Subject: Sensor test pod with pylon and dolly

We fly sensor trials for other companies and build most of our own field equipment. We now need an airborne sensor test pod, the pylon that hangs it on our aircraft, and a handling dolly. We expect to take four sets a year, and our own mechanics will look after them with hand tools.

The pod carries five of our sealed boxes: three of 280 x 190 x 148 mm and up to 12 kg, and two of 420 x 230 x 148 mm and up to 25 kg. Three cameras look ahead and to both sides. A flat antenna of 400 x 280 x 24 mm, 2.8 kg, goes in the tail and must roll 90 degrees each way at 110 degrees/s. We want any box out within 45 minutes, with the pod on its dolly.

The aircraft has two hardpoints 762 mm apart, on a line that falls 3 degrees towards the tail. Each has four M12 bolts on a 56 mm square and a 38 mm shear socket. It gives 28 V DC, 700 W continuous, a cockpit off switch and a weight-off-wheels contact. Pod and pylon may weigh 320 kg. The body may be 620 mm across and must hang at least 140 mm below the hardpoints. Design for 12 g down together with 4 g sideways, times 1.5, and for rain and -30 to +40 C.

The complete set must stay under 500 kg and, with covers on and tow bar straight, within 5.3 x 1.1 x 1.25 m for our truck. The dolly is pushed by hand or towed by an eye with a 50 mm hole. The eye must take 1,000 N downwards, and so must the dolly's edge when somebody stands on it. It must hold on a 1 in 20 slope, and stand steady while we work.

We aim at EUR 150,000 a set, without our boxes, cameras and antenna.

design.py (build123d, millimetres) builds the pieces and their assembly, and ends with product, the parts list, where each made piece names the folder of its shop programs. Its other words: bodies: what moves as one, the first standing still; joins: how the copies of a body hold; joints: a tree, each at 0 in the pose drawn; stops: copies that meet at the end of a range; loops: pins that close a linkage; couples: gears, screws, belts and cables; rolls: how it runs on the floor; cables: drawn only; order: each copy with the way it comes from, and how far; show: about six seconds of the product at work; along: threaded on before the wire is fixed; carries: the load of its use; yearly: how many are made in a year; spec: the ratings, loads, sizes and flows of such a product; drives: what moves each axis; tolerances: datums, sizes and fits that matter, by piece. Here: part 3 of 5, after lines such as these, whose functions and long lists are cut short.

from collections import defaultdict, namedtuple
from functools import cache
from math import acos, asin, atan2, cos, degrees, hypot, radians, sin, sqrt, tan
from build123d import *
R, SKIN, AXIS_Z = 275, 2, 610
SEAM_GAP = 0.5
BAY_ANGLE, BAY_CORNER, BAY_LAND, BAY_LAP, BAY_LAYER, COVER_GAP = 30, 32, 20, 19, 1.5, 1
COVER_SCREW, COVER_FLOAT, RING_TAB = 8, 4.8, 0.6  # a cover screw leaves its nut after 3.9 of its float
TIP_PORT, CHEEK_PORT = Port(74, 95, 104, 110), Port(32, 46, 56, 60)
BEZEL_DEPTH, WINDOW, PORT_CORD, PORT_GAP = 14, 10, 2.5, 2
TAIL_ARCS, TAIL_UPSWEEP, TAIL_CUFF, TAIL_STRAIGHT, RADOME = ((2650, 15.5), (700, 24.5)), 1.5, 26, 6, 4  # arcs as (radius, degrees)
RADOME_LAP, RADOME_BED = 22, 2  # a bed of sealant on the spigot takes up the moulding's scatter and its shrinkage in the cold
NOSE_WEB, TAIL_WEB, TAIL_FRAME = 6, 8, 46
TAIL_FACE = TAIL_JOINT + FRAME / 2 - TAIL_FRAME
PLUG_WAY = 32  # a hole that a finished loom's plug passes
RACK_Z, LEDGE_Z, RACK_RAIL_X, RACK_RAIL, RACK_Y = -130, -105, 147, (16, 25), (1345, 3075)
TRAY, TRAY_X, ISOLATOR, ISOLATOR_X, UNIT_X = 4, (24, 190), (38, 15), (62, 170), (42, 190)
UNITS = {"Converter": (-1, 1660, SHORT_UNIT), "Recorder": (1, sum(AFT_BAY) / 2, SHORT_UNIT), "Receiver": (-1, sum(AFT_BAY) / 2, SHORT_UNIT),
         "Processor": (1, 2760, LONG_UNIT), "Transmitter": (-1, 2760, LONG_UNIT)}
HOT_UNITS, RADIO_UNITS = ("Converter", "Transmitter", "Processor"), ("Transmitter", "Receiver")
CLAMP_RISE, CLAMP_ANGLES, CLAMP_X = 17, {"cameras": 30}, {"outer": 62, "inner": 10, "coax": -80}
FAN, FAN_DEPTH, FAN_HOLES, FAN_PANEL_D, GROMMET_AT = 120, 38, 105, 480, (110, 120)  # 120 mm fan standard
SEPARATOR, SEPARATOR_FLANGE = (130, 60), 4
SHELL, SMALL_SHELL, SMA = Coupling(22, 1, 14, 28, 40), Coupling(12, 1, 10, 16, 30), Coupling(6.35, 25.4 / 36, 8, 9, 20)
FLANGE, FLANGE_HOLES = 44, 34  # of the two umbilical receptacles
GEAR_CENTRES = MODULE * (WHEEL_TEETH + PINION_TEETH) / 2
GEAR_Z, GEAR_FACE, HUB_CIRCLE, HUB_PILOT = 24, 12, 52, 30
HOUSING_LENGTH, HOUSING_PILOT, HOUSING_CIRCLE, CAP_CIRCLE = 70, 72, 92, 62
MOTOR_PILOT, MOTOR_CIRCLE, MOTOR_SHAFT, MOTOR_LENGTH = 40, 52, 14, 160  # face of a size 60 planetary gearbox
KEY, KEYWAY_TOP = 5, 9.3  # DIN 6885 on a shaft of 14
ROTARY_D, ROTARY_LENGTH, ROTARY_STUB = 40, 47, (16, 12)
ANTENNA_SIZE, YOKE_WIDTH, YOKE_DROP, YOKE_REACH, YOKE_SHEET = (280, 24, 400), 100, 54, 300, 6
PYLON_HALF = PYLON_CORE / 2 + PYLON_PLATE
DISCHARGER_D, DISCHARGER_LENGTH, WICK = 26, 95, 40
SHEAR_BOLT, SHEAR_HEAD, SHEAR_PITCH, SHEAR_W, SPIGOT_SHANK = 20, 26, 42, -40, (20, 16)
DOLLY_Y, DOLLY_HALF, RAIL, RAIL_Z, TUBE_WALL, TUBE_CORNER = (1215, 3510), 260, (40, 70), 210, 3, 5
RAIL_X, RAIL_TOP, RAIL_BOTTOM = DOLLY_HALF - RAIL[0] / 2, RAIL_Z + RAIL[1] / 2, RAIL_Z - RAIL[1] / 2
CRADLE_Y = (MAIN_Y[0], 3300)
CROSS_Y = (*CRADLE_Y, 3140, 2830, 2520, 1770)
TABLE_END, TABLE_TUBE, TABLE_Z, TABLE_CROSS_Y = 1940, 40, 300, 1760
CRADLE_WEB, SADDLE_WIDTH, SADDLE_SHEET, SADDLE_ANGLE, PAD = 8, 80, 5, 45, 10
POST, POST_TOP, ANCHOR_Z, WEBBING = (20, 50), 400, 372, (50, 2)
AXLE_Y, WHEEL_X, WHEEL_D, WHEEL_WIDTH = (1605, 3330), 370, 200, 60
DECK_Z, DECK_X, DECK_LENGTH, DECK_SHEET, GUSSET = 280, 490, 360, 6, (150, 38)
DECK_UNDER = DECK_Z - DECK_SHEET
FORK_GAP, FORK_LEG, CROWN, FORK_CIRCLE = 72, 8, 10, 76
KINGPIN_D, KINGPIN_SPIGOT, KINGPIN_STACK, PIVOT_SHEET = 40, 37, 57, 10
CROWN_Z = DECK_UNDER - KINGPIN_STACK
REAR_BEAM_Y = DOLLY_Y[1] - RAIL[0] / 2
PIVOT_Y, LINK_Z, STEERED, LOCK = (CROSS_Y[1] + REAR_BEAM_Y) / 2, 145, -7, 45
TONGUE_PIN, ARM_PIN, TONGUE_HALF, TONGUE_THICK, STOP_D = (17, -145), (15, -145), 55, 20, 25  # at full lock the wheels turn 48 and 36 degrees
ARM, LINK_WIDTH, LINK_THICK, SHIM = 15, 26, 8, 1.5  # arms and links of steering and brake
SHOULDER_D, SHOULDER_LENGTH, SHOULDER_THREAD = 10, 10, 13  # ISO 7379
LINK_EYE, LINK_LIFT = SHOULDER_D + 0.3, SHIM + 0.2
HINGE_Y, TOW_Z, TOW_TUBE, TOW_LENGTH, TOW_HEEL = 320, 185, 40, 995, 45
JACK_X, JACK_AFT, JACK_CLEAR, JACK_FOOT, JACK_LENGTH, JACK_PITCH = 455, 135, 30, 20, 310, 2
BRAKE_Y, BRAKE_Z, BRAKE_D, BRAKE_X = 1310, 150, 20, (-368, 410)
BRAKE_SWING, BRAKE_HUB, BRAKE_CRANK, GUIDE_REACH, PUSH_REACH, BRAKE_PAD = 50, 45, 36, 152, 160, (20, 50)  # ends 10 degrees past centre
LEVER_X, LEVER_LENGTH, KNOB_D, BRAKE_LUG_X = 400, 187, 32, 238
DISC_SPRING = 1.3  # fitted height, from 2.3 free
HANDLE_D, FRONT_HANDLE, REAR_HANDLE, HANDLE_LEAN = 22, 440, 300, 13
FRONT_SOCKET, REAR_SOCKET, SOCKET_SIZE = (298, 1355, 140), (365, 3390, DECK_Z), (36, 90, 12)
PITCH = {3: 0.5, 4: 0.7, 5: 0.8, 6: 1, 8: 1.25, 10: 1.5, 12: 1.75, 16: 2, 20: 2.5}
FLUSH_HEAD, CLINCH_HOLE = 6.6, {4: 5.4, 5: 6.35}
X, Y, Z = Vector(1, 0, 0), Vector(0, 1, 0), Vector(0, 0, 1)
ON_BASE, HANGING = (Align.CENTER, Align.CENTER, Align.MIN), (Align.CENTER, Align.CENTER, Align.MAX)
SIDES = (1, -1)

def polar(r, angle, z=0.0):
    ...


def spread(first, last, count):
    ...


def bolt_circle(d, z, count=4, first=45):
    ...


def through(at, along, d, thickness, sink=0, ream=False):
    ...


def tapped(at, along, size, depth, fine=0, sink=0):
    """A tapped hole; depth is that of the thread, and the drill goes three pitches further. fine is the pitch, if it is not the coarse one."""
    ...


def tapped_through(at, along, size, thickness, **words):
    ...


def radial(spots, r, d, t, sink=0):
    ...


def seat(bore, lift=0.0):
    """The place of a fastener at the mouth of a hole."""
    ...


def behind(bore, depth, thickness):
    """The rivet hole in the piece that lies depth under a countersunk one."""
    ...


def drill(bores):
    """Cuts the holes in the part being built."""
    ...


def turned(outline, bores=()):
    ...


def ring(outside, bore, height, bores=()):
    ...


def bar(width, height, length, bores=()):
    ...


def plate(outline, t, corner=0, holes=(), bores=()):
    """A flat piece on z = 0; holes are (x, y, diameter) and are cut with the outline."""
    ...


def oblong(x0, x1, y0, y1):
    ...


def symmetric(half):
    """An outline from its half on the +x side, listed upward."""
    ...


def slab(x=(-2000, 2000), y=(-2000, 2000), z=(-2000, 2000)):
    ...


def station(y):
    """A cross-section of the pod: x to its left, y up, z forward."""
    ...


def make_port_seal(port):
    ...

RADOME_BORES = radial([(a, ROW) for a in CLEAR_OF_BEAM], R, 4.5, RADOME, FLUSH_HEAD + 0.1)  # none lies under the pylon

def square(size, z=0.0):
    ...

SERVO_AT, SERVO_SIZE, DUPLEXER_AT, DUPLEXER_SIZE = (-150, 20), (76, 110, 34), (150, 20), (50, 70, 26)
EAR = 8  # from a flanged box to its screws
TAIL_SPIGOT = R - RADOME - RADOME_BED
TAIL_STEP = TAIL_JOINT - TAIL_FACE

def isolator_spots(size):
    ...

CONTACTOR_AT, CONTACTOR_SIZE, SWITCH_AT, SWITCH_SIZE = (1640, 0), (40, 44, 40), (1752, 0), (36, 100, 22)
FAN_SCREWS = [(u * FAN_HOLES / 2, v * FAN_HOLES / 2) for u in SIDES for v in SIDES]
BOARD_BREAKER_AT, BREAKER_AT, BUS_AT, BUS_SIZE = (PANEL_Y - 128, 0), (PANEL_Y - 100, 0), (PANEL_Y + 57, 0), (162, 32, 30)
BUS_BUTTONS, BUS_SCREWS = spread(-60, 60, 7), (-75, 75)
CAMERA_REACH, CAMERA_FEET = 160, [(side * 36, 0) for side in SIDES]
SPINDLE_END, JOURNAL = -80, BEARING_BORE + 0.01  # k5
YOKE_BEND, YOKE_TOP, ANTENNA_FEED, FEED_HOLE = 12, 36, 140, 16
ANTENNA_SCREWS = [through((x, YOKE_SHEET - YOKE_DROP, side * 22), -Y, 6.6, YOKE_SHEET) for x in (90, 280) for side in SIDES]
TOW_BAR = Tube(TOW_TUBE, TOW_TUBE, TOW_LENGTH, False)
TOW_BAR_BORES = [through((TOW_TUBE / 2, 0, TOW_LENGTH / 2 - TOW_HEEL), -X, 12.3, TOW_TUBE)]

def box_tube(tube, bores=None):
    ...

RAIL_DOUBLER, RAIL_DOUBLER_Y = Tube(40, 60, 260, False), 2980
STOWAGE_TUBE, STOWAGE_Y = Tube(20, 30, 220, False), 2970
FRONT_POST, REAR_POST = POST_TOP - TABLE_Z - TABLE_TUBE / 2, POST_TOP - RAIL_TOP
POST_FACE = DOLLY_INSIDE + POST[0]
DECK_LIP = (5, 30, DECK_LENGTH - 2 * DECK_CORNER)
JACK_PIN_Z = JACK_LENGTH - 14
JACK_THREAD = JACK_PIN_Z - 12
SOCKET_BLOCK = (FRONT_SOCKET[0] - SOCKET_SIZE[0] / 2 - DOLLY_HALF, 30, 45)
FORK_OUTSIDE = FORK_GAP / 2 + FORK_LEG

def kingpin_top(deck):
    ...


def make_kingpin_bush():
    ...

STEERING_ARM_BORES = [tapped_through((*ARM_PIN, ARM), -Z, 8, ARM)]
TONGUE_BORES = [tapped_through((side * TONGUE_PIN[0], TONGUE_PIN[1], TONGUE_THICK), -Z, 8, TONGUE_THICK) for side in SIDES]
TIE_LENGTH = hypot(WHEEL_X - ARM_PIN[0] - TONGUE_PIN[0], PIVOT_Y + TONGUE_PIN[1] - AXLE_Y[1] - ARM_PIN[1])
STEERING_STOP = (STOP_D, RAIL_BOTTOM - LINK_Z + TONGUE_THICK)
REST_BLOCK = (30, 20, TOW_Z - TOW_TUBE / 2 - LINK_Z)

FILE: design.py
def make_steering_arm():
    x, y = ARM_PIN
    outline = [(FORK_OUTSIDE, 25), (FORK_OUTSIDE, y + 45), (x - 16, y + 16), (x - 16, y - 16), (x + 16, y - 16), (FORK_OUTSIDE + 34, y + 35), (FORK_OUTSIDE + 34, 25)]
    return plate(outline, ARM, 8, bores=STEERING_ARM_BORES)


def make_tie_rod():
    with BuildPart() as part:
        with BuildSketch():
            SlotCenterPoint((TIE_LENGTH / 2, 0), (0, 0), LINK_WIDTH)
            with Locations((0, 0), (TIE_LENGTH, 0)):
                Circle(LINK_EYE / 2, mode=Mode.SUBTRACT)
        extrude(amount=LINK_THICK)
    return part.part


def make_steering_tongue():
    return plate(oblong(-TONGUE_HALF, TONGUE_HALF, TONGUE_PIN[1] - 20, HINGE_Y + 115), TONGUE_THICK, 8, [(0, 0, KINGPIN_SPIGOT + 0.2)], TONGUE_BORES)


def make_pivot_plate():
    reach = REAR_BEAM_Y - PIVOT_Y - RAIL[0] / 2
    return plate(oblong(-80, 80, -reach, reach), PIVOT_SHEET, holes=[(0, 0, KINGPIN_D + 2), *((at.X, at.Y, 9) for at in bolt_circle(FORK_CIRCLE, 0))])


def eye_plate(radius, height, hole):
    """A lug that stands height under its hole."""
    with BuildPart() as part:
        with BuildSketch():
            Polygon(*oblong(-radius, radius, -height, 0), align=None)
            Circle(radius)
            Circle(hole / 2, mode=Mode.SUBTRACT)
        extrude(amount=8)
    return part.part


def make_tow_lug():
    return eye_plate(22, TOW_Z - LINK_Z, 12.3)


def make_tow_bar():
    return box_tube(TOW_BAR, TOW_BAR_BORES)


def make_tow_eye():
    with BuildPart() as part:
        with BuildSketch():
            Polygon(*oblong(-TOW_TUBE / 2 + TUBE_WALL + 0.2, TOW_TUBE / 2 - TUBE_WALL - 0.2, -40, 0), align=None)
            Polygon(*oblong(-TOW_TUBE / 2, TOW_TUBE / 2, 0, 40), align=None)
            with Locations((0, 60)):
                Circle(42)
                Circle(25, mode=Mode.SUBTRACT)
        extrude(amount=15)
    return part.part


def make_rest_block():
    return bar(*REST_BLOCK)


def make_steering_stop():
    return ring(STEERING_STOP[0], 0, STEERING_STOP[1])


# ---------------------------------------------------------------- parking brake: z along the shaft to the left, x aft, y up
BRAKE_LENGTH = BRAKE_X[1] - BRAKE_X[0]
LINK_FACE = WHEEL_X - LINK_THICK / 2 - LINK_LIFT
# The arms that are pinned to the shaft, as (name, x, angle from aft) with the brake off.
BRAKE_ARMS = [("Brake rocker", -BRAKE_LUG_X - 8 - ARM / 2, -BRAKE_SWING / 2),
              *(("Brake crank", side * (LINK_FACE - ARM / 2), -BRAKE_SWING) for side in SIDES), ("Brake lever", LEVER_X, 90)]
CRANK_PIN = polar(BRAKE_CRANK, -BRAKE_SWING)
GUIDE_PIN = Vector(AXLE_Y[0] - BRAKE_Y, WHEEL_D / 2 - BRAKE_Z).normalized() * GUIDE_REACH
PUSH_WAY = (GUIDE_PIN - CRANK_PIN).normalized()
BRAKE_SHAFT_BORES = [through(polar(BRAKE_D / 2, angle + 90, x - BRAKE_X[0]), polar(1, angle - 90), 6, BRAKE_D) for _, x, angle in BRAKE_ARMS]
BRAKE_ROCKER_BORES = [through((0, BRAKE_HUB / 2, ARM / 2), -Y, 6, BRAKE_HUB)]
BRAKE_CRANK_BORES = [*BRAKE_ROCKER_BORES, tapped_through((BRAKE_CRANK, 0, ARM), -Z, 8, ARM)]
BRAKE_LEVER_BORES = [*BRAKE_ROCKER_BORES, tapped((LEVER_LENGTH, 0, ARM / 2), -X, 8, 15)]
GUIDE_DROP = DECK_UNDER - BRAKE_Z - GUIDE_PIN.Y
BRAKE_HANGER = (ARM, 30, round(GUIDE_DROP) + 16)
BRAKE_HANGER_BORES = [tapped_through((ARM / 2, 0, GUIDE_DROP), -X, 8, ARM)]
ROCKER_ARM, ROCKER_TIP = 60, 8
ROCKER_RISE = degrees(asin((RAIL_BOTTOM - BRAKE_Z - ROCKER_TIP) / ROCKER_ARM))


def make_brake_shaft():
    return ring(BRAKE_D, 0, BRAKE_LENGTH, BRAKE_SHAFT_BORES)


def make_brake_lug():
    return eye_plate(22, RAIL_BOTTOM - BRAKE_Z, BRAKE_D + 0.4)


def brake_arm(outlines, bores):
    with BuildPart() as part:
        with BuildSketch():
            Circle(BRAKE_HUB / 2)
            add(outlines)
            Circle(BRAKE_D / 2 + 0.15, mode=Mode.SUBTRACT)
        extrude(amount=ARM)
        drill(bores)
    return part.part


def make_brake_lever():
    return brake_arm(Polygon((0, -11), (LEVER_LENGTH, -7), (LEVER_LENGTH, 7), (0, 11), align=None), BRAKE_LEVER_BORES)


def make_brake_crank():
    return brake_arm(SlotCenterPoint((BRAKE_CRANK / 2, 0), (0, 0), LINK_WIDTH), BRAKE_CRANK_BORES)


def make_brake_rocker():
    """Its two fingers meet the rail's underside at the ends of the lever's swing."""
    droop = BRAKE_SWING / 2 - ROCKER_RISE
    return brake_arm([SlotCenterPoint(polar(ROCKER_ARM / 2, angle), (0, 0), 2 * ROCKER_TIP) for angle in (-droop, 180 + droop)], BRAKE_ROCKER_BORES)


def make_push_bar():
    near, far = GUIDE_REACH - BRAKE_CRANK - 3, (GUIDE_PIN - CRANK_PIN).length + 3
    with BuildPart() as part:
        with BuildSketch():
            Circle(LINK_WIDTH / 2)
            Polygon(*oblong(0, PUSH_REACH - 4, -LINK_WIDTH / 2, LINK_WIDTH / 2), align=None)
            Circle(LINK_EYE / 2, mode=Mode.SUBTRACT)
            SlotCenterPoint(((near + far) / 2, 0), (near, 0), LINK_EYE, mode=Mode.SUBTRACT)
            with Locations((PUSH_REACH, 0)):
                Circle(BRAKE_PAD[0] / 2, mode=Mode.SUBTRACT)
        extrude(amount=LINK_THICK)
    return part.part


def make_brake_pad():
    return ring(BRAKE_PAD[0], 0, BRAKE_PAD[1])


def make_brake_hanger():
    return bar(*BRAKE_HANGER, BRAKE_HANGER_BORES)


# ================================================================ bought parts
CAP_HEADS = {3: 5.5, 4: 7, 5: 8.5, 6: 10, 8: 13, 12: 18}
WASHERS = {12: (24, 13, 2.5), 16: (30, 17, 3)}
HEXAGONS = {4: (7, 2.8, 3.2, 5), 8: (13, 5.3, 6.8, 9.2), 10: (16, 6.4, 8.4, 11.4), 12: (18, 7.5, 10.8, 14.4), 16: (24, 10, 14.8, 19.6)}  # flats, head, nut, locknut


def hexagon(flats, height, z=0.0, mode=Mode.ADD):
    corners = [polar(flats / sqrt(3), a, z) for a in range(0, 360, 60)]
    extrude(Face(Wire.make_polygon(corners)), height, Z, mode=mode)


def make_cap_screw(d, length):
    with BuildPart() as part:
        Cylinder(d / 2, length, align=HANGING)
        Cylinder(CAP_HEADS[d] / 2, d, align=ON_BASE)
        hexagon(0.8 * d, d, 0.45 * d, Mode.SUBTRACT)
    return part.part


def make_countersunk_screw(d, length, head):
    with BuildPart() as part:
        add(turned([(0, -length), (d / 2, -length, 0), (d / 2, (d - head) / 2), (head / 2, 0, 0), (0, 0)]))
        hexagon(0.6 * d, d, -0.4 * d, Mode.SUBTRACT)
    return part.part


def make_captive_screw():
    """Two grooves run down through its thread and end short of the tip, so that it draws back through its ring until it is clear of nut and land."""
    with BuildPart() as part:
        add(make_countersunk_screw(5, COVER_SCREW, 8.1))
        with Locations((0, 0, -SKIN)), GridLocations(5, 0, 2, 1):
            Box(1.4, 1.2, COVER_FLOAT + RING_TAB, align=HANGING, mode=Mode.SUBTRACT)
    return part.part


def make_captive_ring():
    """Behind the cover: its two tabs slide in the screw's grooves, and its rim limits the gasket's squeeze."""
    with BuildPart() as part:
        with Locations((0, 0, -SKIN - 0.05)):
            Cylinder(4.5, BAY_LAYER - 0.05, align=HANGING)
            Hole(2.6)
            with GridLocations(5, 0, 2, 1):
                Box(1.3, 1.1, RING_TAB, align=HANGING)
    return part.part


def make_undone_screw():
    with BuildPart() as part:
        add(make_captive_screw())
        with Locations((0, 0, -SKIN - 0.05)):
            Cylinder(4.5, BAY_LAYER - 0.05, align=HANGING)
    return part.part


def make_blind_rivet(grip):
    return turned([(0, -grip - 4), (2, -grip - 4, 0), (3, -grip - 1.5, 0), (3, -grip, 0), (2, -grip), (2, 2 - FLUSH_HEAD / 2), (FLUSH_HEAD / 2, 0, 0), (0, 0)])


SHEAR_GRIP, SHEAR_LENGTH = 2 * PYLON_HALF - 1, 2 * PYLON_HALF + 27


def make_shear_bolt():
    shank, head = SHEAR_BOLT / 2 - 0.03, SHEAR_HEAD / 2
    with BuildPart() as part:
        add(turned([(0, -SHEAR_LENGTH), (8, -SHEAR_LENGTH, 1), (8, -SHEAR_GRIP), (shank, -SHEAR_GRIP), (shank, shank - head), (head, 0, 0), (0, 0)]))
        hexagon(8, 6, -5, Mode.SUBTRACT)
    return part.part


def make_flush_rivet(grip):
    return turned([(0, -grip - 1.6), (3, -grip - 1.6, 0), (3, -grip, 0), (2, -grip), (2, 2 - FLUSH_HEAD / 2), (FLUSH_HEAD / 2, 0, 0), (0, 0)])


def make_bolt(d, length):
    with BuildPart() as part:
        Cylinder(d / 2, length, align=HANGING)
        hexagon(*HEXAGONS[d][:2])
    return part.part


def make_nut(d, flats, height, overall=0):
    with BuildPart() as part:
        hexagon(flats, height)
        if overall:
            Cylinder(0.47 * flats, overall, align=ON_BASE)
        Hole(d / 2)
    return part.part


def make_locknut(d):
    return make_nut(d, HEXAGONS[d][0], *HEXAGONS[d][2:])


def make_tapping_screw():
    return turned([(0, -25), (0.5, -25, 0), (2.4, -21.2), (2.4, 0), (4.55, 0, 0), (4.55, 2.3), (3, 4), (0, 4)])


def make_shoulder_screw():
    shank, top = SHOULDER_D / 2, SHOULDER_LENGTH + 7
    with BuildPart() as part:
        add(turned([(0, -SHOULDER_THREAD), (4, -SHOULDER_THREAD), (4, 0), (shank, 0, 0), (shank, SHOULDER_LENGTH), (8, SHOULDER_LENGTH, 0), (8, top), (0, top)]))
        hexagon(5, 5, top - 4, Mode.SUBTRACT)
    return part.part


def make_thrust_screw():
    """The sway brace's screw; its swivel pad stands on z = 0."""
    with BuildPart() as part:
        add(turned([(0, 0), (16, 0), (16, 5), (8, 10), (8, 50), (0, 50)]))
        hexagon(8, 7, 44, Mode.SUBTRACT)
    return part.part


def make_clinch_nut(d, shank, body):
    return turned([(d / 2, -0.9, 0), (shank / 2, -0.9, 0), (shank / 2, 0), (body / 2, 0, 0), (body / 2, 2, 0), (d / 2, 2, 0)])


def make_disc_spring():
    return turned([(10.2, DISC_SPRING - 1, 0), (20, 0, 0), (20, 1, 0), (10.2, DISC_SPRING, 0)])


def make_pin(d, length):
    return turned(oblong(0, d / 2, 0, length))


def make_stud_part(d, height, stud, stud_length, socket=0):
    """A round part on a threaded stud: a standoff or sensor. socket is the depth of a like thread in its top."""
    with BuildPart() as part:
        Cylinder(d / 2, height, align=ON_BASE)
        Cylinder(stud / 2, stud_length, align=HANGING)
        if socket:
            with Locations((0, 0, height)):
                Cylinder(stud / 2, socket, align=HANGING, mode=Mode.SUBTRACT)
    return part.part


def make_isolator():
    """A steel core, bedded in silicone and captive under the rim of a steel cup; it meets its snubber after 3 mm in any direction."""
    d, height = ISOLATOR
    return turned([(0, -10), (3, -10, 0), (3, 0), (8, 0, 0), (8, 3), (d / 2, 3, 3), (d / 2, height, 0), (3, height, 0), (3, height - 8), (0, height - 8)])


def make_radome_bed():
    return turned([(r, z, 0) for r, z in oblong(TAIL_SPIGOT, R - RADOME, SEAM_GAP, TAIL_FRAME - TAIL_STEP)], [behind(bore, RADOME, RADOME_BED) for bore in RADOME_BORES])


def make_static_discharger():
    with BuildPart() as part:
        add(turned([(0, -8), (2.5, -8, 0), (2.5, 0), (5.5, 0, 0), (5.5, WICK - 14), (0.3, WICK, 0), (0, WICK)]))
        hexagon(12, 5)
    return part.part


TERMINAL_REACH, SENSOR = 14, (14, 10)


def make_ring_terminal():
    with BuildPart() as part:
        Cylinder(4.5, 1, align=ON_BASE)
        add(slab((0, TERMINAL_REACH), (-2.5, 2.5), (0, 1)))
        add(slab((TERMINAL_REACH / 2, TERMINAL_REACH), (-2.5, 2.5), (0, 5)))
        Hole(2.15)
    return part.part


def socket_shell(place, kind=SHELL):
    """Adds a connector socket to the part being built."""
    with Locations(place):
        Cylinder(kind.d / 2, kind.height, align=ON_BASE)


def make_receptacle():
    with BuildPart() as part:
        hexagon(27, 3)
        Cylinder(10, 14, align=HANGING)
        socket_shell(Location())
    return part.part


def make_flange_receptacle():
    with BuildPart() as part:
        with BuildSketch():
            RectangleRounded(FLANGE, FLANGE, 4)
            with Locations(*square(FLANGE_HOLES)):
                Circle(4.5 / 2, mode=Mode.SUBTRACT)
        extrude(amount=3)
        Cylinder(10, 14, align=HANGING)
        socket_shell(Location())
    return part.part


def make_plug(kind):
    bore, nut, back, waist = kind.d / 2, kind.outside / 2, 0.75 * kind.outside / 2, 0.6 * kind.length
    return turned([(bore, 4, 0), (nut, 4), (nut, waist - 2), (back, waist), (back, kind.length), (0, kind.length), (0, kind.height), (bore, kind.height)])


def make_dust_cap():
    return turned([(SHELL.d / 2, 4, 0), (13.5, 4), (13.5, SHELL.height + 2), (0, SHELL.height + 2), (0, SHELL.height), (SHELL.d / 2, SHELL.height)])


UNIT_MIDDLE, UNIT_BASE, UNIT_SOCKET = sum(ISOLATOR_X) / 2, LEDGE_Z + TRAY + ISOLATOR[1], 90


def unit_socket(size):
    return Plane((0, -size[0] / 2, UNIT_SOCKET), z_dir=-Y).location


def unit_back(name, inboard, height):
    """A place on a unit's aft face, with x upward."""
    side, _, size = UNITS[name]
    return Plane((-side * inboard, size[0] / 2, height), Z, Y).location


def unit_coax(name):
    return unit_back(name, -45, 126)


def unit_studs(name):
    """The M4 holes in a unit's case."""
    spots = {"earth": (30, True), "cut-out": (UNITS[name][2][1] - 30, name in HOT_UNITS), "probe": (150, name == "Transmitter")}
    return {use: unit_back(name, 45, height) for use, (height, fitted) in spots.items() if fitted}


def unit_bores(name):
    return [*(tapped((x - UNIT_MIDDLE, y, 0), Z, 6, 12) for x, y in isolator_spots(UNITS[name][2])), *(tapped(stud.position, -Y, 4, 9) for stud in unit_studs(name).values())]


def make_unit(name):
    """An electronics box with four tapped holes in its base, ribbed sides and its loom's socket forward."""
    width, size = UNIT_X[1] - UNIT_X[0], UNITS[name][2]
    with BuildPart() as part:
        Box(width, *size, align=ON_BASE)
        fillet(part.edges().filter_by(Axis.Y), 6)
        with Locations((0, 0, size[1] / 2)), GridLocations(width, 60, 2, size[0] // 60):
            Box(8, 44, size[1] - 40, mode=Mode.SUBTRACT)
        socket_shell(unit_socket(size))
        if name in RADIO_UNITS:
            socket_shell(unit_coax(name), SMA)
        drill(unit_bores(name))
    return part.part


CAMERA_BODY, LENS_HEIGHT = (56, 80, 78), 50
CAMERA_SOCKET = Pos(0, 20, CAMERA_BODY[2])


def make_camera():
    """Looks along -y."""
    with BuildPart() as part:
        Box(*CAMERA_BODY, align=ON_BASE)
        Box(86, 30, 5, align=ON_BASE)
        with Locations(Plane((0, 0, LENS_HEIGHT), z_dir=-Y)):
            Cylinder(17, 80, align=ON_BASE)
        socket_shell(CAMERA_SOCKET)
        drill([through((x, y, 5), -Z, 5.5, 5) for x, y in CAMERA_FEET])
    return part.part

SWITCH_SOCKETS = [Plane((side * SWITCH_SIZE[0] / 2, y, SWITCH_SIZE[2] / 2), z_dir=X * side).location for side in SIDES for y in spread(36, -36, 4)]


def make_flanged_box(size, sockets=(), kind=SHELL):
    """A contactor, data switch, duplexer or drive with a foot at each end of y."""
    ear = size[1] / 2 + EAR
    with BuildPart() as part:
        Box(*size, align=ON_BASE)
        Box(min(size[0], 30), 2 * ear + 12, 4, align=ON_BASE)
        for place in sockets:
            socket_shell(place, kind)
        drill([through((0, side * ear, 4), -Z, 4.5, 4) for side in SIDES])
    return part.part


def make_breaker_block():
    with BuildPart() as part:
        Box(*BUS_SIZE, align=HANGING)
        with Locations(*((x, 0) for x in BUS_BUTTONS)):
            Cylinder(4, 20, align=ON_BASE)
        drill([tapped((x, 0, 0), -Z, 4, 9) for x in BUS_SCREWS])
    return part.part


def make_breaker():
    with BuildPart() as part:
        Box(20, 20, 30, align=HANGING)
        Cylinder(6, 10, align=ON_BASE)
        Cylinder(4, 20, align=ON_BASE)
    return part.part


def make_fan():
    with BuildPart() as part:
        with BuildSketch():
            RectangleRounded(FAN, FAN, 6)
            Circle(FAN / 2 - 2, mode=Mode.SUBTRACT)
            Circle(24)
            with PolarLocations(41, 7):
                Rectangle(36, 2)
            with Locations(*FAN_SCREWS):
                Circle(4.5 / 2, mode=Mode.SUBTRACT)
        extrude(amount=FAN_DEPTH)
    return part.part


def make_water_separator():
    """Upright chevron vanes throw drops and grit out of the air; they run down to the spout."""
    d, length = SEPARATOR
    with BuildPart() as part:
        with BuildSketch(Plane.XZ), GridLocations(14, 0, 8, 1):
            Polygon((-8, 10), (-7, 10), (8, length / 2), (-7, length - 10), (-8, length - 10), (7, length / 2), align=None)
        extrude(amount=d / 2, both=True)
        Cylinder(d / 2 - 1, length, align=ON_BASE, mode=Mode.INTERSECT)
        add(ring(d, d - 4, length))
        add(plate(oblong(-d / 2 - 1, d / 2 + 1, -d / 2 - 1, d / 2 + 1), SEPARATOR_FLANGE, 8, [(0, 0, FAN - 4), *((x, y, 4.5) for x, y in FAN_SCREWS)]))
        with Locations(Plane((0, 1.5 - d / 2, length / 2), z_dir=-Y)):
            Cylinder(5, 30, align=ON_BASE)
        drill([through((0, -28.5 - d / 2, length / 2), Y, 6, 31)])
    return part.part


def make_loom_clamp():
    with BuildPart() as part:
        add(make_stud_part(10, CLAMP_RISE - 10, 4, 5))
        with BuildSketch(Plane.YZ), Locations((0, CLAMP_RISE)):
            Circle(12)
            Circle(10.5, mode=Mode.SUBTRACT)
        extrude(amount=2.5, both=True)
    return part.part


def split_ring(outline):
    """Slit down one side, so that it goes round a finished loom."""
    with BuildPart() as part:
        add(turned(outline))
        add(slab(x=(-0.1, 0.1), y=(0, R)), mode=Mode.SUBTRACT)
    return part.part


def make_grommet():
    groove, lip = PLUG_WAY / 2, PLUG_WAY / 2 + 1.5
    return split_ring([(9, -3), (lip, -3), (lip, 0, 0), (groove, 0), (groove, SKIN), (lip, SKIN, 0), (lip, SKIN + 3), (9, SKIN + 3)])


def make_cable_bush(hole, bore, length):
    """Its flange lies on z = 0."""
    shank = 1.03 * hole / 2
    return split_ring([(bore / 2, -length), (shank, -length), (shank, 0), (hole / 2 + 3, 0), (hole / 2 + 3, 2), (bore / 2, 2)])


MOTOR_SOCKETS = [Plane((-30, 0, z - MOTOR_LENGTH), z_dir=-X).location for z in (38, 14)]  # windings and brake, resolver


def make_roll_motor():
    with BuildPart() as part:
        Cylinder(MOTOR_PILOT / 2 - 0.02, 3, align=ON_BASE)
        Cylinder(30, 60, align=HANGING)
        with BuildSketch(Plane.XY.offset(-60)):
            RectangleRounded(60, 60, 8)
        extrude(amount=60 - MOTOR_LENGTH)
        for place in MOTOR_SOCKETS:
            socket_shell(place, SMALL_SHELL)
        Cylinder(MOTOR_SHAFT / 2 + 0.03, 50, mode=Mode.SUBTRACT)
        drill([tapped(at, -Z, 5, 10) for at in bolt_circle(MOTOR_CIRCLE, 0)])
    return part.part


def make_roll_motor_shaft():
    with BuildPart() as part:
        add(turned(oblong(0, MOTOR_SHAFT / 2 - 0.01, -25, GEAR_Z + GEAR_FACE - 1)))
        with BuildSketch(Plane.ZY), Locations((GEAR_Z, 0)):
            SlotOverall(18, KEY - 0.02)
        extrude(amount=KEYWAY_TOP - 0.3, dir=X)
    return part.part


# The rotary joint stands on the spindle's forward end, z forward. Its body rides on its rotor, and a spring tether keeps it from turning.
ROTARY_SOCKET, ENCODER_SOCKET = Pos(Z=ROTARY_LENGTH), Plane((1 - ROTARY_D / 2, 0, 28), z_dir=-X).location
TETHER_FOOT = SPINDLE_END + HOUSING_LENGTH + 4
ANTENNA_SOCKET = Plane((ANTENNA_FEED, -YOKE_DROP, 0), z_dir=Y).location


def make_rotary_joint():
    with BuildPart() as part:
        with Locations((0, 0, ROTARY_LENGTH)):
            Cylinder(ROTARY_D / 2, ROTARY_LENGTH - 7, align=HANGING)
        with BuildSketch(Plane.XZ.rotated((0, 0, 45))):
            Polygon(*symmetric([(23, 7), (23, TETHER_FOOT), (36, TETHER_FOOT), (36, TETHER_FOOT + 2), (24, TETHER_FOOT + 2), (24, 8)]), align=None)
        extrude(amount=5, both=True)
        Cylinder(7.03, 26, align=ON_BASE, mode=Mode.SUBTRACT)
        socket_shell(ROTARY_SOCKET, SMA)
        socket_shell(ENCODER_SOCKET, SMALL_SHELL)
        drill([through(at, Z, 4.5, 2) for at in bolt_circle(CAP_CIRCLE, TETHER_FOOT, 2)])
    return part.part


def make_rotary_joint_rotor():
    with BuildPart() as part:
        hexagon(21, 6)
        Cylinder(7, 25, align=ON_BASE)
        Cylinder(ROTARY_STUB[0] / 2, ROTARY_STUB[1], align=HANGING)
    return part.part


def make_antenna():
    """A slotted array, in the yoke's coordinates."""
    width, thick, length = ANTENNA_SIZE
    with BuildPart() as part:
        with Locations((30 + length / 2, -YOKE_DROP - thick / 2, 0)):
            Box(length, thick, width)
        with BuildSketch(Plane((30 + length / 2, -YOKE_DROP - thick, 0), X, -Y)):
            with GridLocations(60, 60, 6, 4):
                Rectangle(36, 5)
        extrude(amount=-2, mode=Mode.SUBTRACT)
        socket_shell(ANTENNA_SOCKET, SMA)
        drill([tapped(b.at + b.along * YOKE_SHEET, b.along, 6, 12) for b in ANTENNA_SCREWS])
    return part.part


def make_wheel():
    half = WHEEL_WIDTH / 2
    with BuildPart() as part:
        with BuildSketch(Plane.XZ) as section:
            side = [(12.55, half), (28, half), (34, 10), (62, 10), (68, half), (WHEEL_D / 2, half)]
            Polygon(*((r, -z) for r, z in side), *reversed(side), align=None)
            fillet(section.vertices().group_by(Axis.X)[-1], 14)
        revolve(axis=Axis.Z)
    return part.part


def make_wheel_sleeve():
    end, hub = FORK_GAP / 2, WHEEL_WIDTH / 2 + 0.2
    return turned([(8.1, -end), (16, -end), (16, -hub), (12.5, -hub), (12.5, hub), (16, hub), (16, end), (8.1, end)])


def make_handwheel():
    """Its cross pin lies along x through the origin."""
    with BuildPart() as part:
        Cylinder(14, 24)
        with Locations((0, 0, 9)):
            Torus(36, 5)
            with PolarLocations(23, 3, 90):
                Box(24, 9, 5)
        Hole(8.05)
        Cylinder(2.5, 30, rotation=(0, 90, 0), mode=Mode.SUBTRACT)
    return part.part


FOOT_BALL, FOOT_BALL_Z, FOOT_TOP = 12, 9, 44


def make_jack_foot():
    """The pad, which stands still on the floor while the ball turns in it."""
    with BuildPart() as part:
        add(turned([(0, 0), (22, 0), (22, 7), (12, 12), (0, 12)]))
        with Locations((0, 0, FOOT_BALL_Z)):
            Sphere(FOOT_BALL / 2 + 0.05, mode=Mode.SUBTRACT)
    return part.part


def make_jack_foot_ball():
    with BuildPart() as part:
        add(turned([(0, FOOT_BALL_Z), (4, FOOT_BALL_Z, 0), (4, 15), (11, 15), (11, FOOT_TOP), (0, FOOT_TOP)]))
        hexagon(24, 12, FOOT_TOP - 12)
        with Locations((0, 0, FOOT_BALL_Z)):
            Sphere(FOOT_BALL / 2)
        with Locations((0, 0, JACK_FOOT - 1)):
            Cylinder(8, FOOT_TOP, align=ON_BASE, mode=Mode.SUBTRACT)
    return part.part


def make_knob():
    with BuildPart() as part:
        with Locations((0, 0, KNOB_D / 2 - 3)):
            Sphere(KNOB_D / 2)
        split(bisect_by=Plane.XY)
        Cylinder(4, 12, align=HANGING)
    return part.part


def make_grip():
    bore, outside = HANDLE_D / 2 - 0.3, HANDLE_D / 2 + 2
    return turned([(bore, -30), (outside, -30), (outside, 4, 2), (0, 4), (0, 0), (bore, 0)])


# ================================================================ places, joins and order of assembly
WHITE, RED, YELLOW, PRIMER, OLIVE = "white paint", "#c0141e paint", "#d2a41e paint", "#a39a3c paint", "#6b6d58 paint"
SHEET_ALLOY, PRESSING_ALLOY = "aluminium 6061-T6", "aluminium 6061-T4"
FORMING_ALLOY, BAR_ALLOY, PLATE_ALLOY = "aluminium 5052-H32", "aluminium 6061-T6", "aluminium 7075-T6"
STEEL, ALLOY_STEEL, STAINLESS = "mild steel S235", "alloy steel 42CrMo4", "stainless steel 303"
PIECES, PLACES, SHAPES, JOINS, BODIES = {}, defaultdict(list), {}, [], defaultdict(list, frame=[])


def made(material, finish, *names, **words):
    for name in names:
        PIECES[name] = {"folder": name.lower().replace(" ", "_"), "material": material, "finish": finish, **words}


def bought(name, title, maker, *sizes, **words):
    PIECES[name], SHAPES[name] = {"bought": title, **words}, (maker, sizes)
    return name


def thread(male, d, pitch, start, end):
    start, end = ([0, 0, at] if isinstance(at, (int, float)) else list(at) for at in (start, end))
    return {"male": male, "d": d, "pitch": pitch, "from": start, "to": end}


def shell_thread(place, kind=SHELL):
    return thread(True, kind.d, kind.pitch, (place * Pos(Z=3)).position, (place * Pos(Z=kind.height)).position)


def bore_thread(bore):
    return thread(False, bore.tap, PITCH[bore.tap], bore.at, bore.at + bore.along * bore.tap_depth)


def copies(name, *places, body=None):
    names = [f"{name}-{len(PLACES[name]) + k + 1}" for k in range(len(places))]
    PLACES[name] += places
    if body:
        BODIES[body] += names
    return names


def axis_of(copy):
    name, _, number = copy.rpartition("-")
    return Plane(PLACES[name][int(number) - 1]).z_dir


def join(kind, these, those):
    """Joins two lists of copies pair by pair, or one copy to each of a list."""
    count = max(len(these), len(those))
    JOINS.extend([a, b, kind] for a, b in zip(these * (count // len(these)), those * (count // len(those))))


def put(names, way=None, travel=100):
    return [{"put": list(names), **({"from": [round(v, 5) for v in Vector(way).normalized()], "travel": travel} if way else {})}]


def drive(names, travel=30):
    """Puts each copy in down its own z axis, those that point the same way in one step."""
    ways = defaultdict(list)
    for name in names:
        ways[tuple(round(v, 4) + 0.0 for v in axis_of(name))].append(name)
    return [step for way, alike in ways.items() for step in put(alike, way, travel)]


def group(name, steps, way=None, travel=100):
    return [{"group": name, "steps": steps}, *put(["@" + name], way, travel)]


def fasten(name, place, bores, lift=0.0, body=None, travel=30):
    return drive(copies(name, *(place * seat(bore, lift) for bore in bores), body=body), travel)


def fasten_at(name, place, spots, body=None, travel=30):
    return drive(copies(name, *(place * Pos(*spot) for spot in spots), body=body), travel)


def cap_screw(d, length):
    return bought(f"Cap screw M{d}x{length}, thread lock", f"ISO4762 M{d}x{length}", make_cap_screw, d, length, finish="stainless steel")


def beam_screw(length):
    return bought(f"Cap screw M12x{length} 12.9, thread lock", f"ISO4762 M12x{length} 12.9 zinc flake", make_cap_screw, 12, length, finish="zinc flake steel")


def sunk_screw(length):
    return bought(f"Countersunk screw M5x{length}, thread lock", f"ISO10642 M5x{length}", make_countersunk_screw, 5, length, 11.2, finish=WHITE)


def flush_screw(length):
    return bought(f"Skin screw M4x{length}, thread lock", f"flush aircraft screw M4x{length}, reduced head", make_countersunk_screw, 4, length, FLUSH_HEAD,
                  material="stainless steel 304", finish="stainless steel", threads=[thread(True, 4, 0.7, -1.3, -length)])


def rivet(grip, place, bores, *layers, blind=False):
    """Sets a rivet in each hole. layers are the copies under its head and its tail, as for join."""
    if blind:
        name = bought(f"Blind rivet 4x{grip}", f"countersunk locked-stem blind rivet 4 mm, grip {grip}", make_blind_rivet, grip, material=BAR_ALLOY, finish="light grey paint", set=True)
    else:
        name = bought(f"Flush rivet 4x{grip}", f"countersunk solid rivet 4 mm in 2117-T4, grip {grip}", make_flush_rivet, grip, material=PRESSING_ALLOY, finish="light grey paint", set=True)
    rivets = copies(name, *(place * seat(bore) for bore in bores))
    for layer in layers:
        join("stake", rivets, layer)
    return rivets


def clinch(size, place, spots, r, sheet):
    """Presses a nut into each (angle, z) hole of a rolled sheet, from its inside at r."""
    name = bought("Skin nut", "CLINCH M4", make_clinch_nut, 4, 5.4, 7.9) if size == 4 else bought("Cover nut", "CLINCH M5", make_clinch_nut, 5, 6.4, 8.7)
    nuts = copies(name, *(place * seat(bore) * FLIP for bore in radial(spots, r - 0.03, CLINCH_HOLE[size], SKIN)))
    join("press", nuts, sheet)
    return drive(nuts)


def washer(d):
    return bought(f"Washer M{d}", f"ISO7089 M{d}", ring, *WASHERS[d])


def plug(name, title, kind, **words):
    return bought(name, title, make_plug, kind, threads=[thread(False, kind.d, kind.pitch, 4, kind.height)], **words)


def earth(*places):
    """Screws an earth strap's terminal to a spot of bare metal at each place; the joint is painted over afterwards."""
    name = bought("Earth terminal", "tinned ring terminal M4, 6 mm2", make_ring_terminal, material="copper", finish="zinc steel")
    return drive(copies(name, *places), 12) + drive(copies(cap_screw(4, 8), *(place * Pos(Z=1) for place in places)), 12)


def bolt(d, length, with_nut=False):
    return bought(f"Bolt M{d}x{length}" + ("" if with_nut else ", thread lock"), f"ISO4017 M{d}x{length}", make_bolt, d, length)


def locknut(d):
    return bought(f"Locknut M{d}", f"ISO10511 M{d}", make_locknut, d)


def dowel(d, length):
    return bought(f"Dowel {d}x{length}", f"ISO2338 {d}x{length}", make_pin, d, length)


def spring_pin(d, length):
    return bought(f"Spring pin {d}x{length}", f"slotted spring pin ISO 8752 {d}x{length}", ring, d, 0.6 * d, length, material="spring steel", finish="blackened steel")


def cable_bush(name, hole, bore, length):
    return bought(name, f"split rubber grommet sleeve {bore} x {hole} x {length}", make_cable_bush, hole, bore, length, finish="black rubber", material="rubber EPDM")


def o_ring(name, port):
    return bought(name, f"ORING {port.clear + 2}x{PORT_CORD}", make_port_seal, port)


FLIP = Rot(X=180)
POD, NOSE = Pos(Z=AXIS_Z), Pos(0, R, AXIS_Z)
TAIL = station(TAIL_FACE) * Rot(Y=180)
SERVO, DUPLEXER, ROTARY = (TAIL * Pos(*at) * FLIP for at in (SERVO_AT, DUPLEXER_AT, (0, 0, SPINDLE_END)))
MOTOR, YOKE = TAIL * Pos(Y=-GEAR_CENTRES), TAIL * Pos(Z=GEAR_Z + GEAR_FACE) * Rot(Y=-90)
LEFTWARD = Plane.YZ.location

made(PRESSING_ALLOY, WHITE, "Nose cap", "Nose front", "Left cheek", "Right cheek", "Trailing fairing")
made(PRESSING_ALLOY, RED, "Nose chin")
made(PRESSING_ALLOY, PRIMER, "Nose strap")
made(SHEET_ALLOY, WHITE, "Forward top skin", "Mid top skin", "Aft top skin", "Bay skin", "Right skin", "Access panel", "Aft side skin", "Forward cover", "Aft cover",
     "Inspection cover", "Pylon hatch")
made(SHEET_ALLOY, RED, "Forward belly skin", "Mid belly skin", "Aft belly skin")
made(SHEET_ALLOY, PRIMER, "Forward packer", "Aft packer", "Forward surround", "Aft surround")
made(SHEET_ALLOY, "dark grey paint", "Data plate")
made(FORMING_ALLOY, WHITE, "Recess roof")
made(FORMING_ALLOY, RED, "Recess floor")
made(FORMING_ALLOY, PRIMER, "Splice ring", "Ring frame", "Fan panel", "Camera shelf", "Antenna yoke", "Yoke gusset")
made(FORMING_ALLOY, "light grey paint", "Connector panel")
made(PLATE_ALLOY, PRIMER, "Main bulkhead", "Tail bulkhead", "Top beam", "Brace backing")
made(PLATE_ALLOY, WHITE, "Nose bulkhead", "Sway brace", "Left pylon plate", "Right pylon plate", "Front top rail", "Top rail", "Aft top rail")
made(BAR_ALLOY, PRIMER, "Left longeron", "Right longeron", "Rack bearer", "Front spar", "Rear spar", "Pylon rib")
made(BAR_ALLOY, "black paint", "Tip bezel", "Tip retainer", "Cheek retainer")
made(BAR_ALLOY, "black anodised", "Rack rail", "Short tray", "Long tray", "Wall cap")
made("aluminium 6063-T6", "black anodised", "Cooling wall")
made(BAR_ALLOY, WHITE, "Cheek bezel", "Pylon doubler", "Tail rib", "Discharger base")
made(BAR_ALLOY, "aluminium", "Spindle housing", "Bearing cap")
made(STAINLESS, "stainless steel", "Spindle", "Bearing spacer")
made(ALLOY_STEEL, "blackened steel", "Gear wheel", "Pinion")
made(ALLOY_STEEL, "zinc steel", "Suspension lug", "Pylon fitting", "Shear spigot")
made("PA12", WHITE, "Left ramp", "Right ramp", "Leading fairing")
made("PA12", "grey plastic", "Air duct")
made("PA6", WHITE, "Tail radome")
made("silicone", "black rubber", "Forward gasket", "Aft gasket")
made("foam", "black rubber", "Front pylon pad", "Mid pylon pad", "Aft pylon pad")  # closed-cell EPDM sponge, ASTM D1056 2A1
made("rubber EPDM", "black rubber", "Cradle pad", "Air baffle")
made("FR4", "green plastic", "Control board")
made(STEEL, YELLOW, "Side rail", "End beam", "Cross tube", "Table side", "Table end", "Table cross tube", "Table leg", "Rail doubler", "Stowage tube", "Lashing lug",
     "Cradle web", "Saddle", "Front post", "Rear post", "Strap keeper", "Deck lip", "Jack nut", "Handle socket", "Socket block", "Fixed fork leg", "Steered fork leg",
     "Fork plate", "Fork crown", "Kingpin", "Kingpin housing", "Kingpin cap", "Tie rod", "Tow lug", "Tow bar", "Tow eye",
     "Rest block", "Steering stop", "Brake lug", "Brake lever", "Brake rocker", "Brake crank", "Brake hanger")
made("structural steel S355", YELLOW, "Left outrigger", "Right outrigger", "Front handle", "Rear handle", "Steering arm", "Steering tongue", "Tongue kingpin", "Pivot plate")
made(ALLOY_STEEL, YELLOW, "Brake shaft")
made(STEEL, "black paint", "Push bar", "Brake pad")
made(STEEL, "zinc steel", "Jack screw", "Trim weight")
for size, port in (("Tip", TIP_PORT), ("Cheek", CHEEK_PORT)):
    PIECES[f"{size} bezel"]["threads"] = [thread(True, port.thread, 1, -2, -BEZEL_DEPTH)]
    PIECES[f"{size} retainer"]["threads"] = [thread(False, port.thread, 1, -SKIN, 1 - BEZEL_DEPTH)]
PIECES["Jack screw"]["threads"] = [thread(True, 16, JACK_PITCH, 0, JACK_THREAD)]
PIECES["Jack nut"]["threads"] = [thread(False, 16, JACK_PITCH, -25, DECK_SHEET)]
PLUG = plug("Plug", "keyed circular plug with M22x1 coupling ring and backshell", SHELL, finish=OLIVE, material=BAR_ALLOY, grams=45)
SMALL_PLUG = plug("Small plug", "keyed sealed plug with M12x1 coupling ring", SMALL_SHELL, finish="stainless steel", material=STAINLESS, grams=20)
COAX_PLUG = plug("Coaxial plug", "SMA cable plug", SMA, finish="brass", material="brass C360", grams=5)
PLUGS = {SHELL: PLUG, SMALL_SHELL: SMALL_PLUG, SMA: COAX_PLUG}


def lying(x, y, z, heading=0):
    """The place of a tube: along y at heading 0, across at 90."""
    return Pos(x, y, z) * Rot(Z=heading) * Plane.XZ.location


def weld_on(name, places, to, way, travel=100, body=None):
    names = copies(name, *places, body=body)
    for others in to:
        join("weld", names, others)
    return names, put(names, way, travel)


def mitred_frame(side_name, end_name, ends, z):
    left, right = copies(side_name, lying(RAIL_X, sum(ends) / 2, z), lying(-RAIL_X, sum(ends) / 2, z, 180))
    front, rear = copies(end_name, lying(0, ends[0] + RAIL[0] / 2, z, -90), lying(0, ends[1] - RAIL[0] / 2, z, 90))
    join("weld", [left, left, right, right], [front, rear, front, rear])
    return [left], [right], [front], [rear], put([left]) + put([front], -Y) + put([right], -X) + put([rear], Y)


CORNERS = [(side, y) for y in AXLE_Y for side in SIDES]
CORNER_NAMES = [f"{end} {side}" for end in ("front", "rear") for side in ("left", "right")]
HANDLE_PLACES = {"front handle": Pos(*FRONT_SOCKET) * Rot(X=HANDLE_LEAN), "rear handle": Pos(*REAR_SOCKET)}


def dolly_frame():
    """MIG-welded throughout, and painted afterwards."""
    left, right, front, rear, steps = mitred_frame("Side rail", "End beam", DOLLY_Y, RAIL_Z)
    rails = left + right

    def weld(*words, **more):
        names, step = weld_on(*words, **more)
        steps.extend(step)
        return names

    cross = weld("Cross tube", [lying(0, y, RAIL_Z, 90) for y in CROSS_Y], [left, right], Z)
    weld("Pivot plate", [Pos(0, PIVOT_Y, LINK_Z + KINGPIN_STACK)], [cross[1:2], rear], Z)
    stop_x = ((REAR_BEAM_Y - PIVOT_Y) * sin(radians(LOCK)) + TONGUE_HALF + STOP_D / 2) / cos(radians(LOCK))
    weld("Steering stop", [Pos(side * stop_x, REAR_BEAM_Y, RAIL_BOTTOM) * FLIP for side in SIDES], [rear], -Z)
    weld("Rail doubler", [lying(side * RAIL_X, RAIL_DOUBLER_Y, RAIL_BOTTOM - RAIL_DOUBLER.height / 2) for side in SIDES], [rails], -Z)
    weld("Brake lug", [Pos(side * (BRAKE_LUG_X + 4) - 4, BRAKE_Y, BRAKE_Z) * LEFTWARD * Rot(Z=180) for side in SIDES], [rails], -Z)
    weld("Lashing lug", [Pos(side * 105 - 4, DOLLY_Y[0], RAIL_Z) * LEFTWARD * Rot(Z=180) for side in SIDES], [front], -Y)
    weld("Stowage tube", [lying(DOLLY_HALF + STOWAGE_TUBE.width / 2, STOWAGE_Y, RAIL_TOP - STOWAGE_TUBE.height / 2)], [left], X)
    block = weld("Socket block", [HANDLE_PLACES["front handle"] * Pos(-(SOCKET_SIZE[0] + SOCKET_BLOCK[0]) / 2, 0, 44)], [left], X)
    weld("Handle socket", [HANDLE_PLACES["front handle"]], [block], X)
    decks = []
    for side, y in CORNERS:
        place = Pos(side * DOLLY_HALF, y, DECK_Z) * Rot(Z=90 - 90 * side) * LEFTWARD
        decks += weld("Left outrigger" if side > 0 else "Right outrigger", [place], [left if side > 0 else right], X * side)
    weld("Jack nut", [Pos(side * JACK_X, y + JACK_AFT, DECK_UNDER) for side, y in CORNERS], [decks], -Z)
    weld("Deck lip", [lying(side * (DECK_X - DECK_LIP[0] / 2), y + DECK_LIP[2] / 2, DECK_UNDER - DECK_LIP[1] / 2) for side, y in CORNERS], [decks], -Z)
    weld("Brake hanger", [Pos(side * (LINK_FACE - ARM / 2), BRAKE_Y + GUIDE_PIN.X, DECK_UNDER) * FLIP for side in SIDES], [decks[:2]], -Z)
    weld("Handle socket", [HANDLE_PLACES["rear handle"]], [decks[2:3]], Z)
    webs = weld("Cradle web", [station(y + CRADLE_WEB / 2) for y in CRADLE_Y], [cross[:2]], Z, 200)
    legs = weld("Table leg", [Pos(side * RAIL_X, y, RAIL_TOP) for y in (DOLLY_Y[0] + 50, TABLE_END - 50) for side in SIDES], [rails], Z)
    table_left, table_right, _, _, table = mitred_frame("Table side", "Table end", (DOLLY_Y[0], TABLE_END), TABLE_Z)
    join("weld", legs, table_left + table_right)
    steps += group("table", table, Z, 200)
    weld("Table cross tube", [lying(0, TABLE_CROSS_Y, TABLE_Z, 90)], [table_left, table_right], Z)
    for name, y, length, feet, web in (("Front post", CRADLE_Y[0], FRONT_POST, table_left + table_right, webs[:1]), ("Rear post", CRADLE_Y[1], REAR_POST, rails, webs[1:])):
        weld(name, [Pos(side * (POST_FACE - POST[0] / 2), y, POST_TOP - length) * Rot(Z=90 - 90 * side) for side in SIDES], [feet, web], Z, 200)
    saddles = weld("Saddle", [station(y) for y in CRADLE_Y], [webs], Z, 200)
    pads = copies("Cradle pad", *(station(y) for y in CRADLE_Y))
    join("glue", pads, saddles)
    return steps + put(pads, Z, 200)


TONGUE = Pos(0, PIVOT_Y, LINK_Z) * Rot(Z=STEERED)


def link_pins(side, angle):
    """The two ends of a tie rod, with its fork turned by angle."""
    return ((TONGUE * Pos(side * TONGUE_PIN[0], TONGUE_PIN[1])).position,
            (Pos(side * WHEEL_X, AXLE_Y[1], LINK_Z) * Rot(Z=angle) * Pos(-side * ARM_PIN[0], ARM_PIN[1])).position)


def fork_angle(side):
    """How far the tie rod has turned a rear fork, by the law of cosines."""
    reach, arm = link_pins(side, 0)[0] - Vector(side * WHEEL_X, AXLE_Y[1], LINK_Z), hypot(*ARM_PIN)
    opening = acos((reach.length**2 + arm**2 - TIE_LENGTH**2) / (2 * reach.length * arm))
    return degrees(atan2(reach.Y, reach.X) + side * opening - atan2(ARM_PIN[1], -side * ARM_PIN[0]))


def link_ends(ends, link):
    """A shim on each of the (face, body) ends, the steps that put the link on them, then a shoulder screw through each."""
    shim = bought("Shim", "shim ring DIN 988 10 x 16 x 1.5", ring, 16, SHOULDER_D + 0.1, SHIM, material=STEEL, finish="steel")
    screw = bought("Shoulder screw, thread lock", "shoulder screw ISO 7379 10 x 10, M8", make_shoulder_screw, material=ALLOY_STEEL, finish="zinc steel",
                   threads=[thread(True, 8, 1.25, 0, -SHOULDER_THREAD)])
    shims, screws = ([copy for face, body in ends for copy in copies(name, face, body=body)] for name in (shim, screw))
    return drive(shims) + link + drive(screws)


def running_gear():
    wheel_unit = "solid rubber wheel 200 x 60 with sealed ball bearings, 300 kg"
    bought("Wheel", wheel_unit, make_wheel, material="rubber", finish="black rubber", grams=2600)
    bought("Wheel sleeve", wheel_unit, make_wheel_sleeve, material=STEEL, finish="zinc steel", grams=180)
    bought("Kingpin bush", "flanged solid bronze bush 40 x 50 x 50 with graphite plugs", make_kingpin_bush, material="bronze CuSn12", finish="bronze")
    steps = []

    def pivot(place, body, deck, weldment):
        """A kingpin's housing under a deck, then the weldment that hangs in it."""
        housing, bush = copies("Kingpin housing", place), copies("Kingpin bush", place)
        join("press", bush, housing)
        return [*group(f"{body} housing", put(housing) + put(bush, -Z), -Z),
                *fasten_at(bolt(8, deck + CROWN), place, bolt_circle(FORK_CIRCLE, KINGPIN_STACK + deck)), *group(body, weldment, -Z),
                *fasten_at("Kingpin cap", place, [(0, 0, kingpin_top(deck))], body), *fasten_at(bolt(10, 20), place, [(0, 0, kingpin_top(deck) + 5)], body)]

    for (side, y), corner in zip(CORNERS, CORNER_NAMES):
        steered = y == AXLE_Y[1]
        place, body = Pos(side * WHEEL_X, y) * Rot(Z=fork_angle(side) * steered), f"{corner} fork" if steered else None
        axle = place * Pos(Z=WHEEL_D / 2) * LEFTWARD
        top = copies("Fork crown" if steered else "Fork plate", place * Pos(Z=(CROWN_Z if steered else DECK_UNDER) - CROWN), body=body)
        legs, step = weld_on("Steered fork leg" if steered else "Fixed fork leg", [axle * Pos(Z=z) for z in (FORK_GAP / 2, -FORK_OUTSIDE)], [top], -Z, body=body)
        if steered:
            arm = place * Pos(Z=LINK_Z - TONGUE_THICK + ARM / 2) * Rot(Y=90 + 90 * side) * Pos(Z=-ARM / 2)
            steps += pivot(place * Pos(Z=CROWN_Z) * Rot(Z=-fork_angle(side)), body, DECK_SHEET,
                           [*put(top), *weld_on("Kingpin", [place * Pos(Z=CROWN_Z)], [top], Z, body=body)[1], *step,
                            *weld_on("Steering arm", [arm], [[legs[side > 0]]], -axis_of(legs[0]) * side, body=body)[1]])
        else:
            steps += group(f"{corner} fork", put(top) + step, -Z, 60) + fasten_at(bolt(8, 16), place, bolt_circle(FORK_CIRCLE, DECK_Z))
        steps += [*put(copies("Wheel", axle, body=f"{corner} wheel") + copies("Wheel sleeve", axle, body=body), -Z, 150),
                  *fasten_at(bolt(16, 110, with_nut=True), axle * Rot(X=90 - 90 * side), [(0, 0, FORK_OUTSIDE)], body, 120),
                  *fasten_at(locknut(16), axle * Rot(X=90 + 90 * side), [(0, 0, FORK_OUTSIDE)], body)]

    tongue = copies("Steering tongue", TONGUE * Pos(Z=-TONGUE_THICK), body="tongue")
    hinge = TONGUE * Pos(0, HINGE_Y, TOW_Z - LINK_Z)
    cheek = TOW_TUBE / 2 + 0.5
    weldment = put(tongue)
    for name, places in (("Tongue kingpin", [TONGUE]), ("Rest block", [TONGUE * Pos(Y=HINGE_Y + 95)]), ("Tow lug", [hinge * LEFTWARD * Pos(Z=z) for z in (cheek, -cheek - 8)])):
        weldment += weld_on(name, places, [tongue], Z, body="tongue")[1]
    steps += pivot(TONGUE * Rot(Z=-STEERED), "tongue", PIVOT_SHEET, weldment)
    for side, corner in zip(SIDES, CORNER_NAMES[2:]):
        inner, outer = (pin - Z * TONGUE_THICK for pin in link_pins(side, fork_angle(side)))
        rod = copies("Tie rod", Plane(inner - Z * LINK_LIFT, outer - inner, -Z).location, body=f"{corner} tie rod")
        steps += link_ends([(Pos(inner) * FLIP, "tongue"), (Pos(outer) * FLIP, f"{corner} fork")], put(rod, -Z))
    tow_bar = copies("Tow bar", hinge * lying(0, TOW_LENGTH / 2 - TOW_HEEL, 0), body="tow bar")
    eye = weld_on("Tow eye", [hinge * Pos(0, TOW_LENGTH - TOW_HEEL, -7.5)], [tow_bar], -axis_of(tow_bar[0]), body="tow bar")[1]
    pin = bought("Tow bolt", "hexagon bolt ISO 4014 M12x90 8.8, plain for 60", make_bolt, 12, 90, material="bolt steel 23MnB4", finish="zinc steel",
                 threads=[thread(True, 12, PITCH[12], -60, -90)])
    steps += group("tow bar", put(tow_bar) + eye, Z)
    for name, face in ((pin, hinge * LEFTWARD), (locknut(12), hinge * LEFTWARD * FLIP)):
        steps += fasten_at(washer(12), face, [(0, 0, cheek + 8)], "tongue", 40) + fasten_at(name, face, [(0, 0, cheek + 8 + WASHERS[12][2])], "tongue", 100)
    return steps


BRAKE = Pos(0, BRAKE_Y, BRAKE_Z) * LEFTWARD


def parking_brake():
    """Two cranks push a pad onto each front tyre with about 1250 N, and go on past centre to a stop."""
    bought("Brake knob", "ball knob DIN 319, 32, with M8 stud", make_knob, material="bakelite", finish="#d8402a plastic", threads=[thread(True, 8, 1.25, 0, -12)])
    bought("Brake collar", "clamp collar 20 x 40 x 15 with its screw", ring, 40, BRAKE_D, 15, material=STEEL, finish="zinc steel")
    bought("Brake disc spring", "disc spring DIN 2093 40 x 20.4 x 1, 1000 N as fitted", make_disc_spring, material="spring steel", finish="blackened steel")
    shaft = copies("Brake shaft", BRAKE * Pos(Z=BRAKE_X[0]), body="brake")
    spring, collar = (copies(name, BRAKE * Pos(Z=BRAKE_LUG_X + 8 + gap), body="brake") for name, gap in (("Brake disc spring", 0), ("Brake collar", DISC_SPRING)))
    join("clamp", collar, shaft)
    steps = put(shaft, -X, 700)
    for name, x, angle in BRAKE_ARMS:
        place = BRAKE * Pos(Z=x) * Rot(Z=angle)
        arm = copies(name, place * Pos(Z=-ARM / 2), body="brake")
        pin = copies(spring_pin(6, BRAKE_HUB), place * Rot(X=90) * Pos(Z=-BRAKE_HUB / 2), body="brake")
        join("press", pin, arm + shaft)
        steps += put(arm, X * x, 130) + drive(pin, 50)
        if name == "Brake rocker":
            steps += put(spring, X, 190) + put(collar, X, 190)
    steps += fasten_at("Brake knob", Pos(LEVER_X, BRAKE_Y, BRAKE_Z), [(0, 0, LEVER_LENGTH)], "brake")
    for side, corner in zip(SIDES, CORNER_NAMES):
        body, place = f"{corner} push bar", BRAKE * Plane(CRANK_PIN + Z * side * WHEEL_X, PUSH_WAY, Z).location
        link = copies("Push bar", place * Pos(Z=-LINK_THICK / 2), body=body)
        pad = weld_on("Brake pad", [place * Pos(PUSH_REACH, 0, -BRAKE_PAD[1] / 2)], [link], Y, 30, body)[1]
        faces = [BRAKE * Pos(pin + Z * side * LINK_FACE) * Rot(X=90 - 90 * side) for pin in (CRANK_PIN, GUIDE_PIN)]
        steps += link_ends(list(zip(faces, ("brake", None))), group(body, put(link) + pad, X * side, 60))
    return steps


def jacks_and_handles():
    bought("Handwheel", "spoked handwheel DIN 950, 80 x 16, cross-drilled", make_handwheel, material="aluminium A356", finish="chrome")
    foot_unit = "ball-jointed swivel levelling foot 44, M16 socket"
    bought("Jack foot", foot_unit, make_jack_foot, material=STEEL, finish=YELLOW)
    bought("Jack foot ball", foot_unit, make_jack_foot_ball, material=STEEL, finish=YELLOW, threads=[thread(False, 16, JACK_PITCH, FOOT_TOP, JACK_FOOT)])
    bought("Jack locknut", "ISO4035 M16", make_nut, 16, 24, 8)
    bought("Handle cap", "push-on tube cap 22", make_grip, material="TPE", finish="#d8402a plastic")
    steps = []
    for (side, y), corner in zip(CORNERS, CORNER_NAMES):
        foot, body = Pos(side * JACK_X, y + JACK_AFT, JACK_CLEAR), f"{corner} jack"
        hub = foot * Pos(Z=JACK_FOOT + JACK_PIN_Z)
        screw, wheel = copies("Jack screw", foot * Pos(Z=JACK_FOOT), body=body), copies("Handwheel", hub, body=body)
        pin = copies(spring_pin(5, 28), hub * LEFTWARD * Pos(Z=-14), body=body)
        join("press", pin, screw + wheel)
        steps += group(body, put(screw) + put(wheel, Z) + put(pin, X), Z, 240) + put(copies("Jack locknut", foot * Pos(Z=FOOT_TOP), body=body), -Z, 40)
        steps += put(copies("Jack foot ball", foot, body=body) + copies("Jack foot", foot, body=f"{corner} foot"), -Z, 30)
    for (body, place), length in zip(HANDLE_PLACES.items(), (FRONT_HANDLE, REAR_HANDLE)):
        handle, cap = (copies(name, place * Pos(Z=SOCKET_SIZE[2] + z), body=body) for name, z in ((body.capitalize(), 0), ("Handle cap", length)))
        join("press", cap, handle)
        steps += drive(handle, 100) + drive(cap, 50)
    return steps


def flanged_box(name, title, grams, place, size, screw, sockets=(), kind=SHELL):
    """Screws a bought box down by its two feet, and puts a plug on each of its sockets."""
    bought(name, title, make_flanged_box, size, sockets, kind, finish="dark grey paint", material=BAR_ALLOY, grams=grams, threads=[shell_thread(socket, kind) for socket in sockets])
    return [*drive(copies(name, place), 100), *fasten_at(cap_screw(4, screw), place, [(0, side * (size[1] / 2 + EAR), 4) for side in SIDES]),
            *drive(copies(PLUGS[kind], *(place * socket for socket in sockets)))]
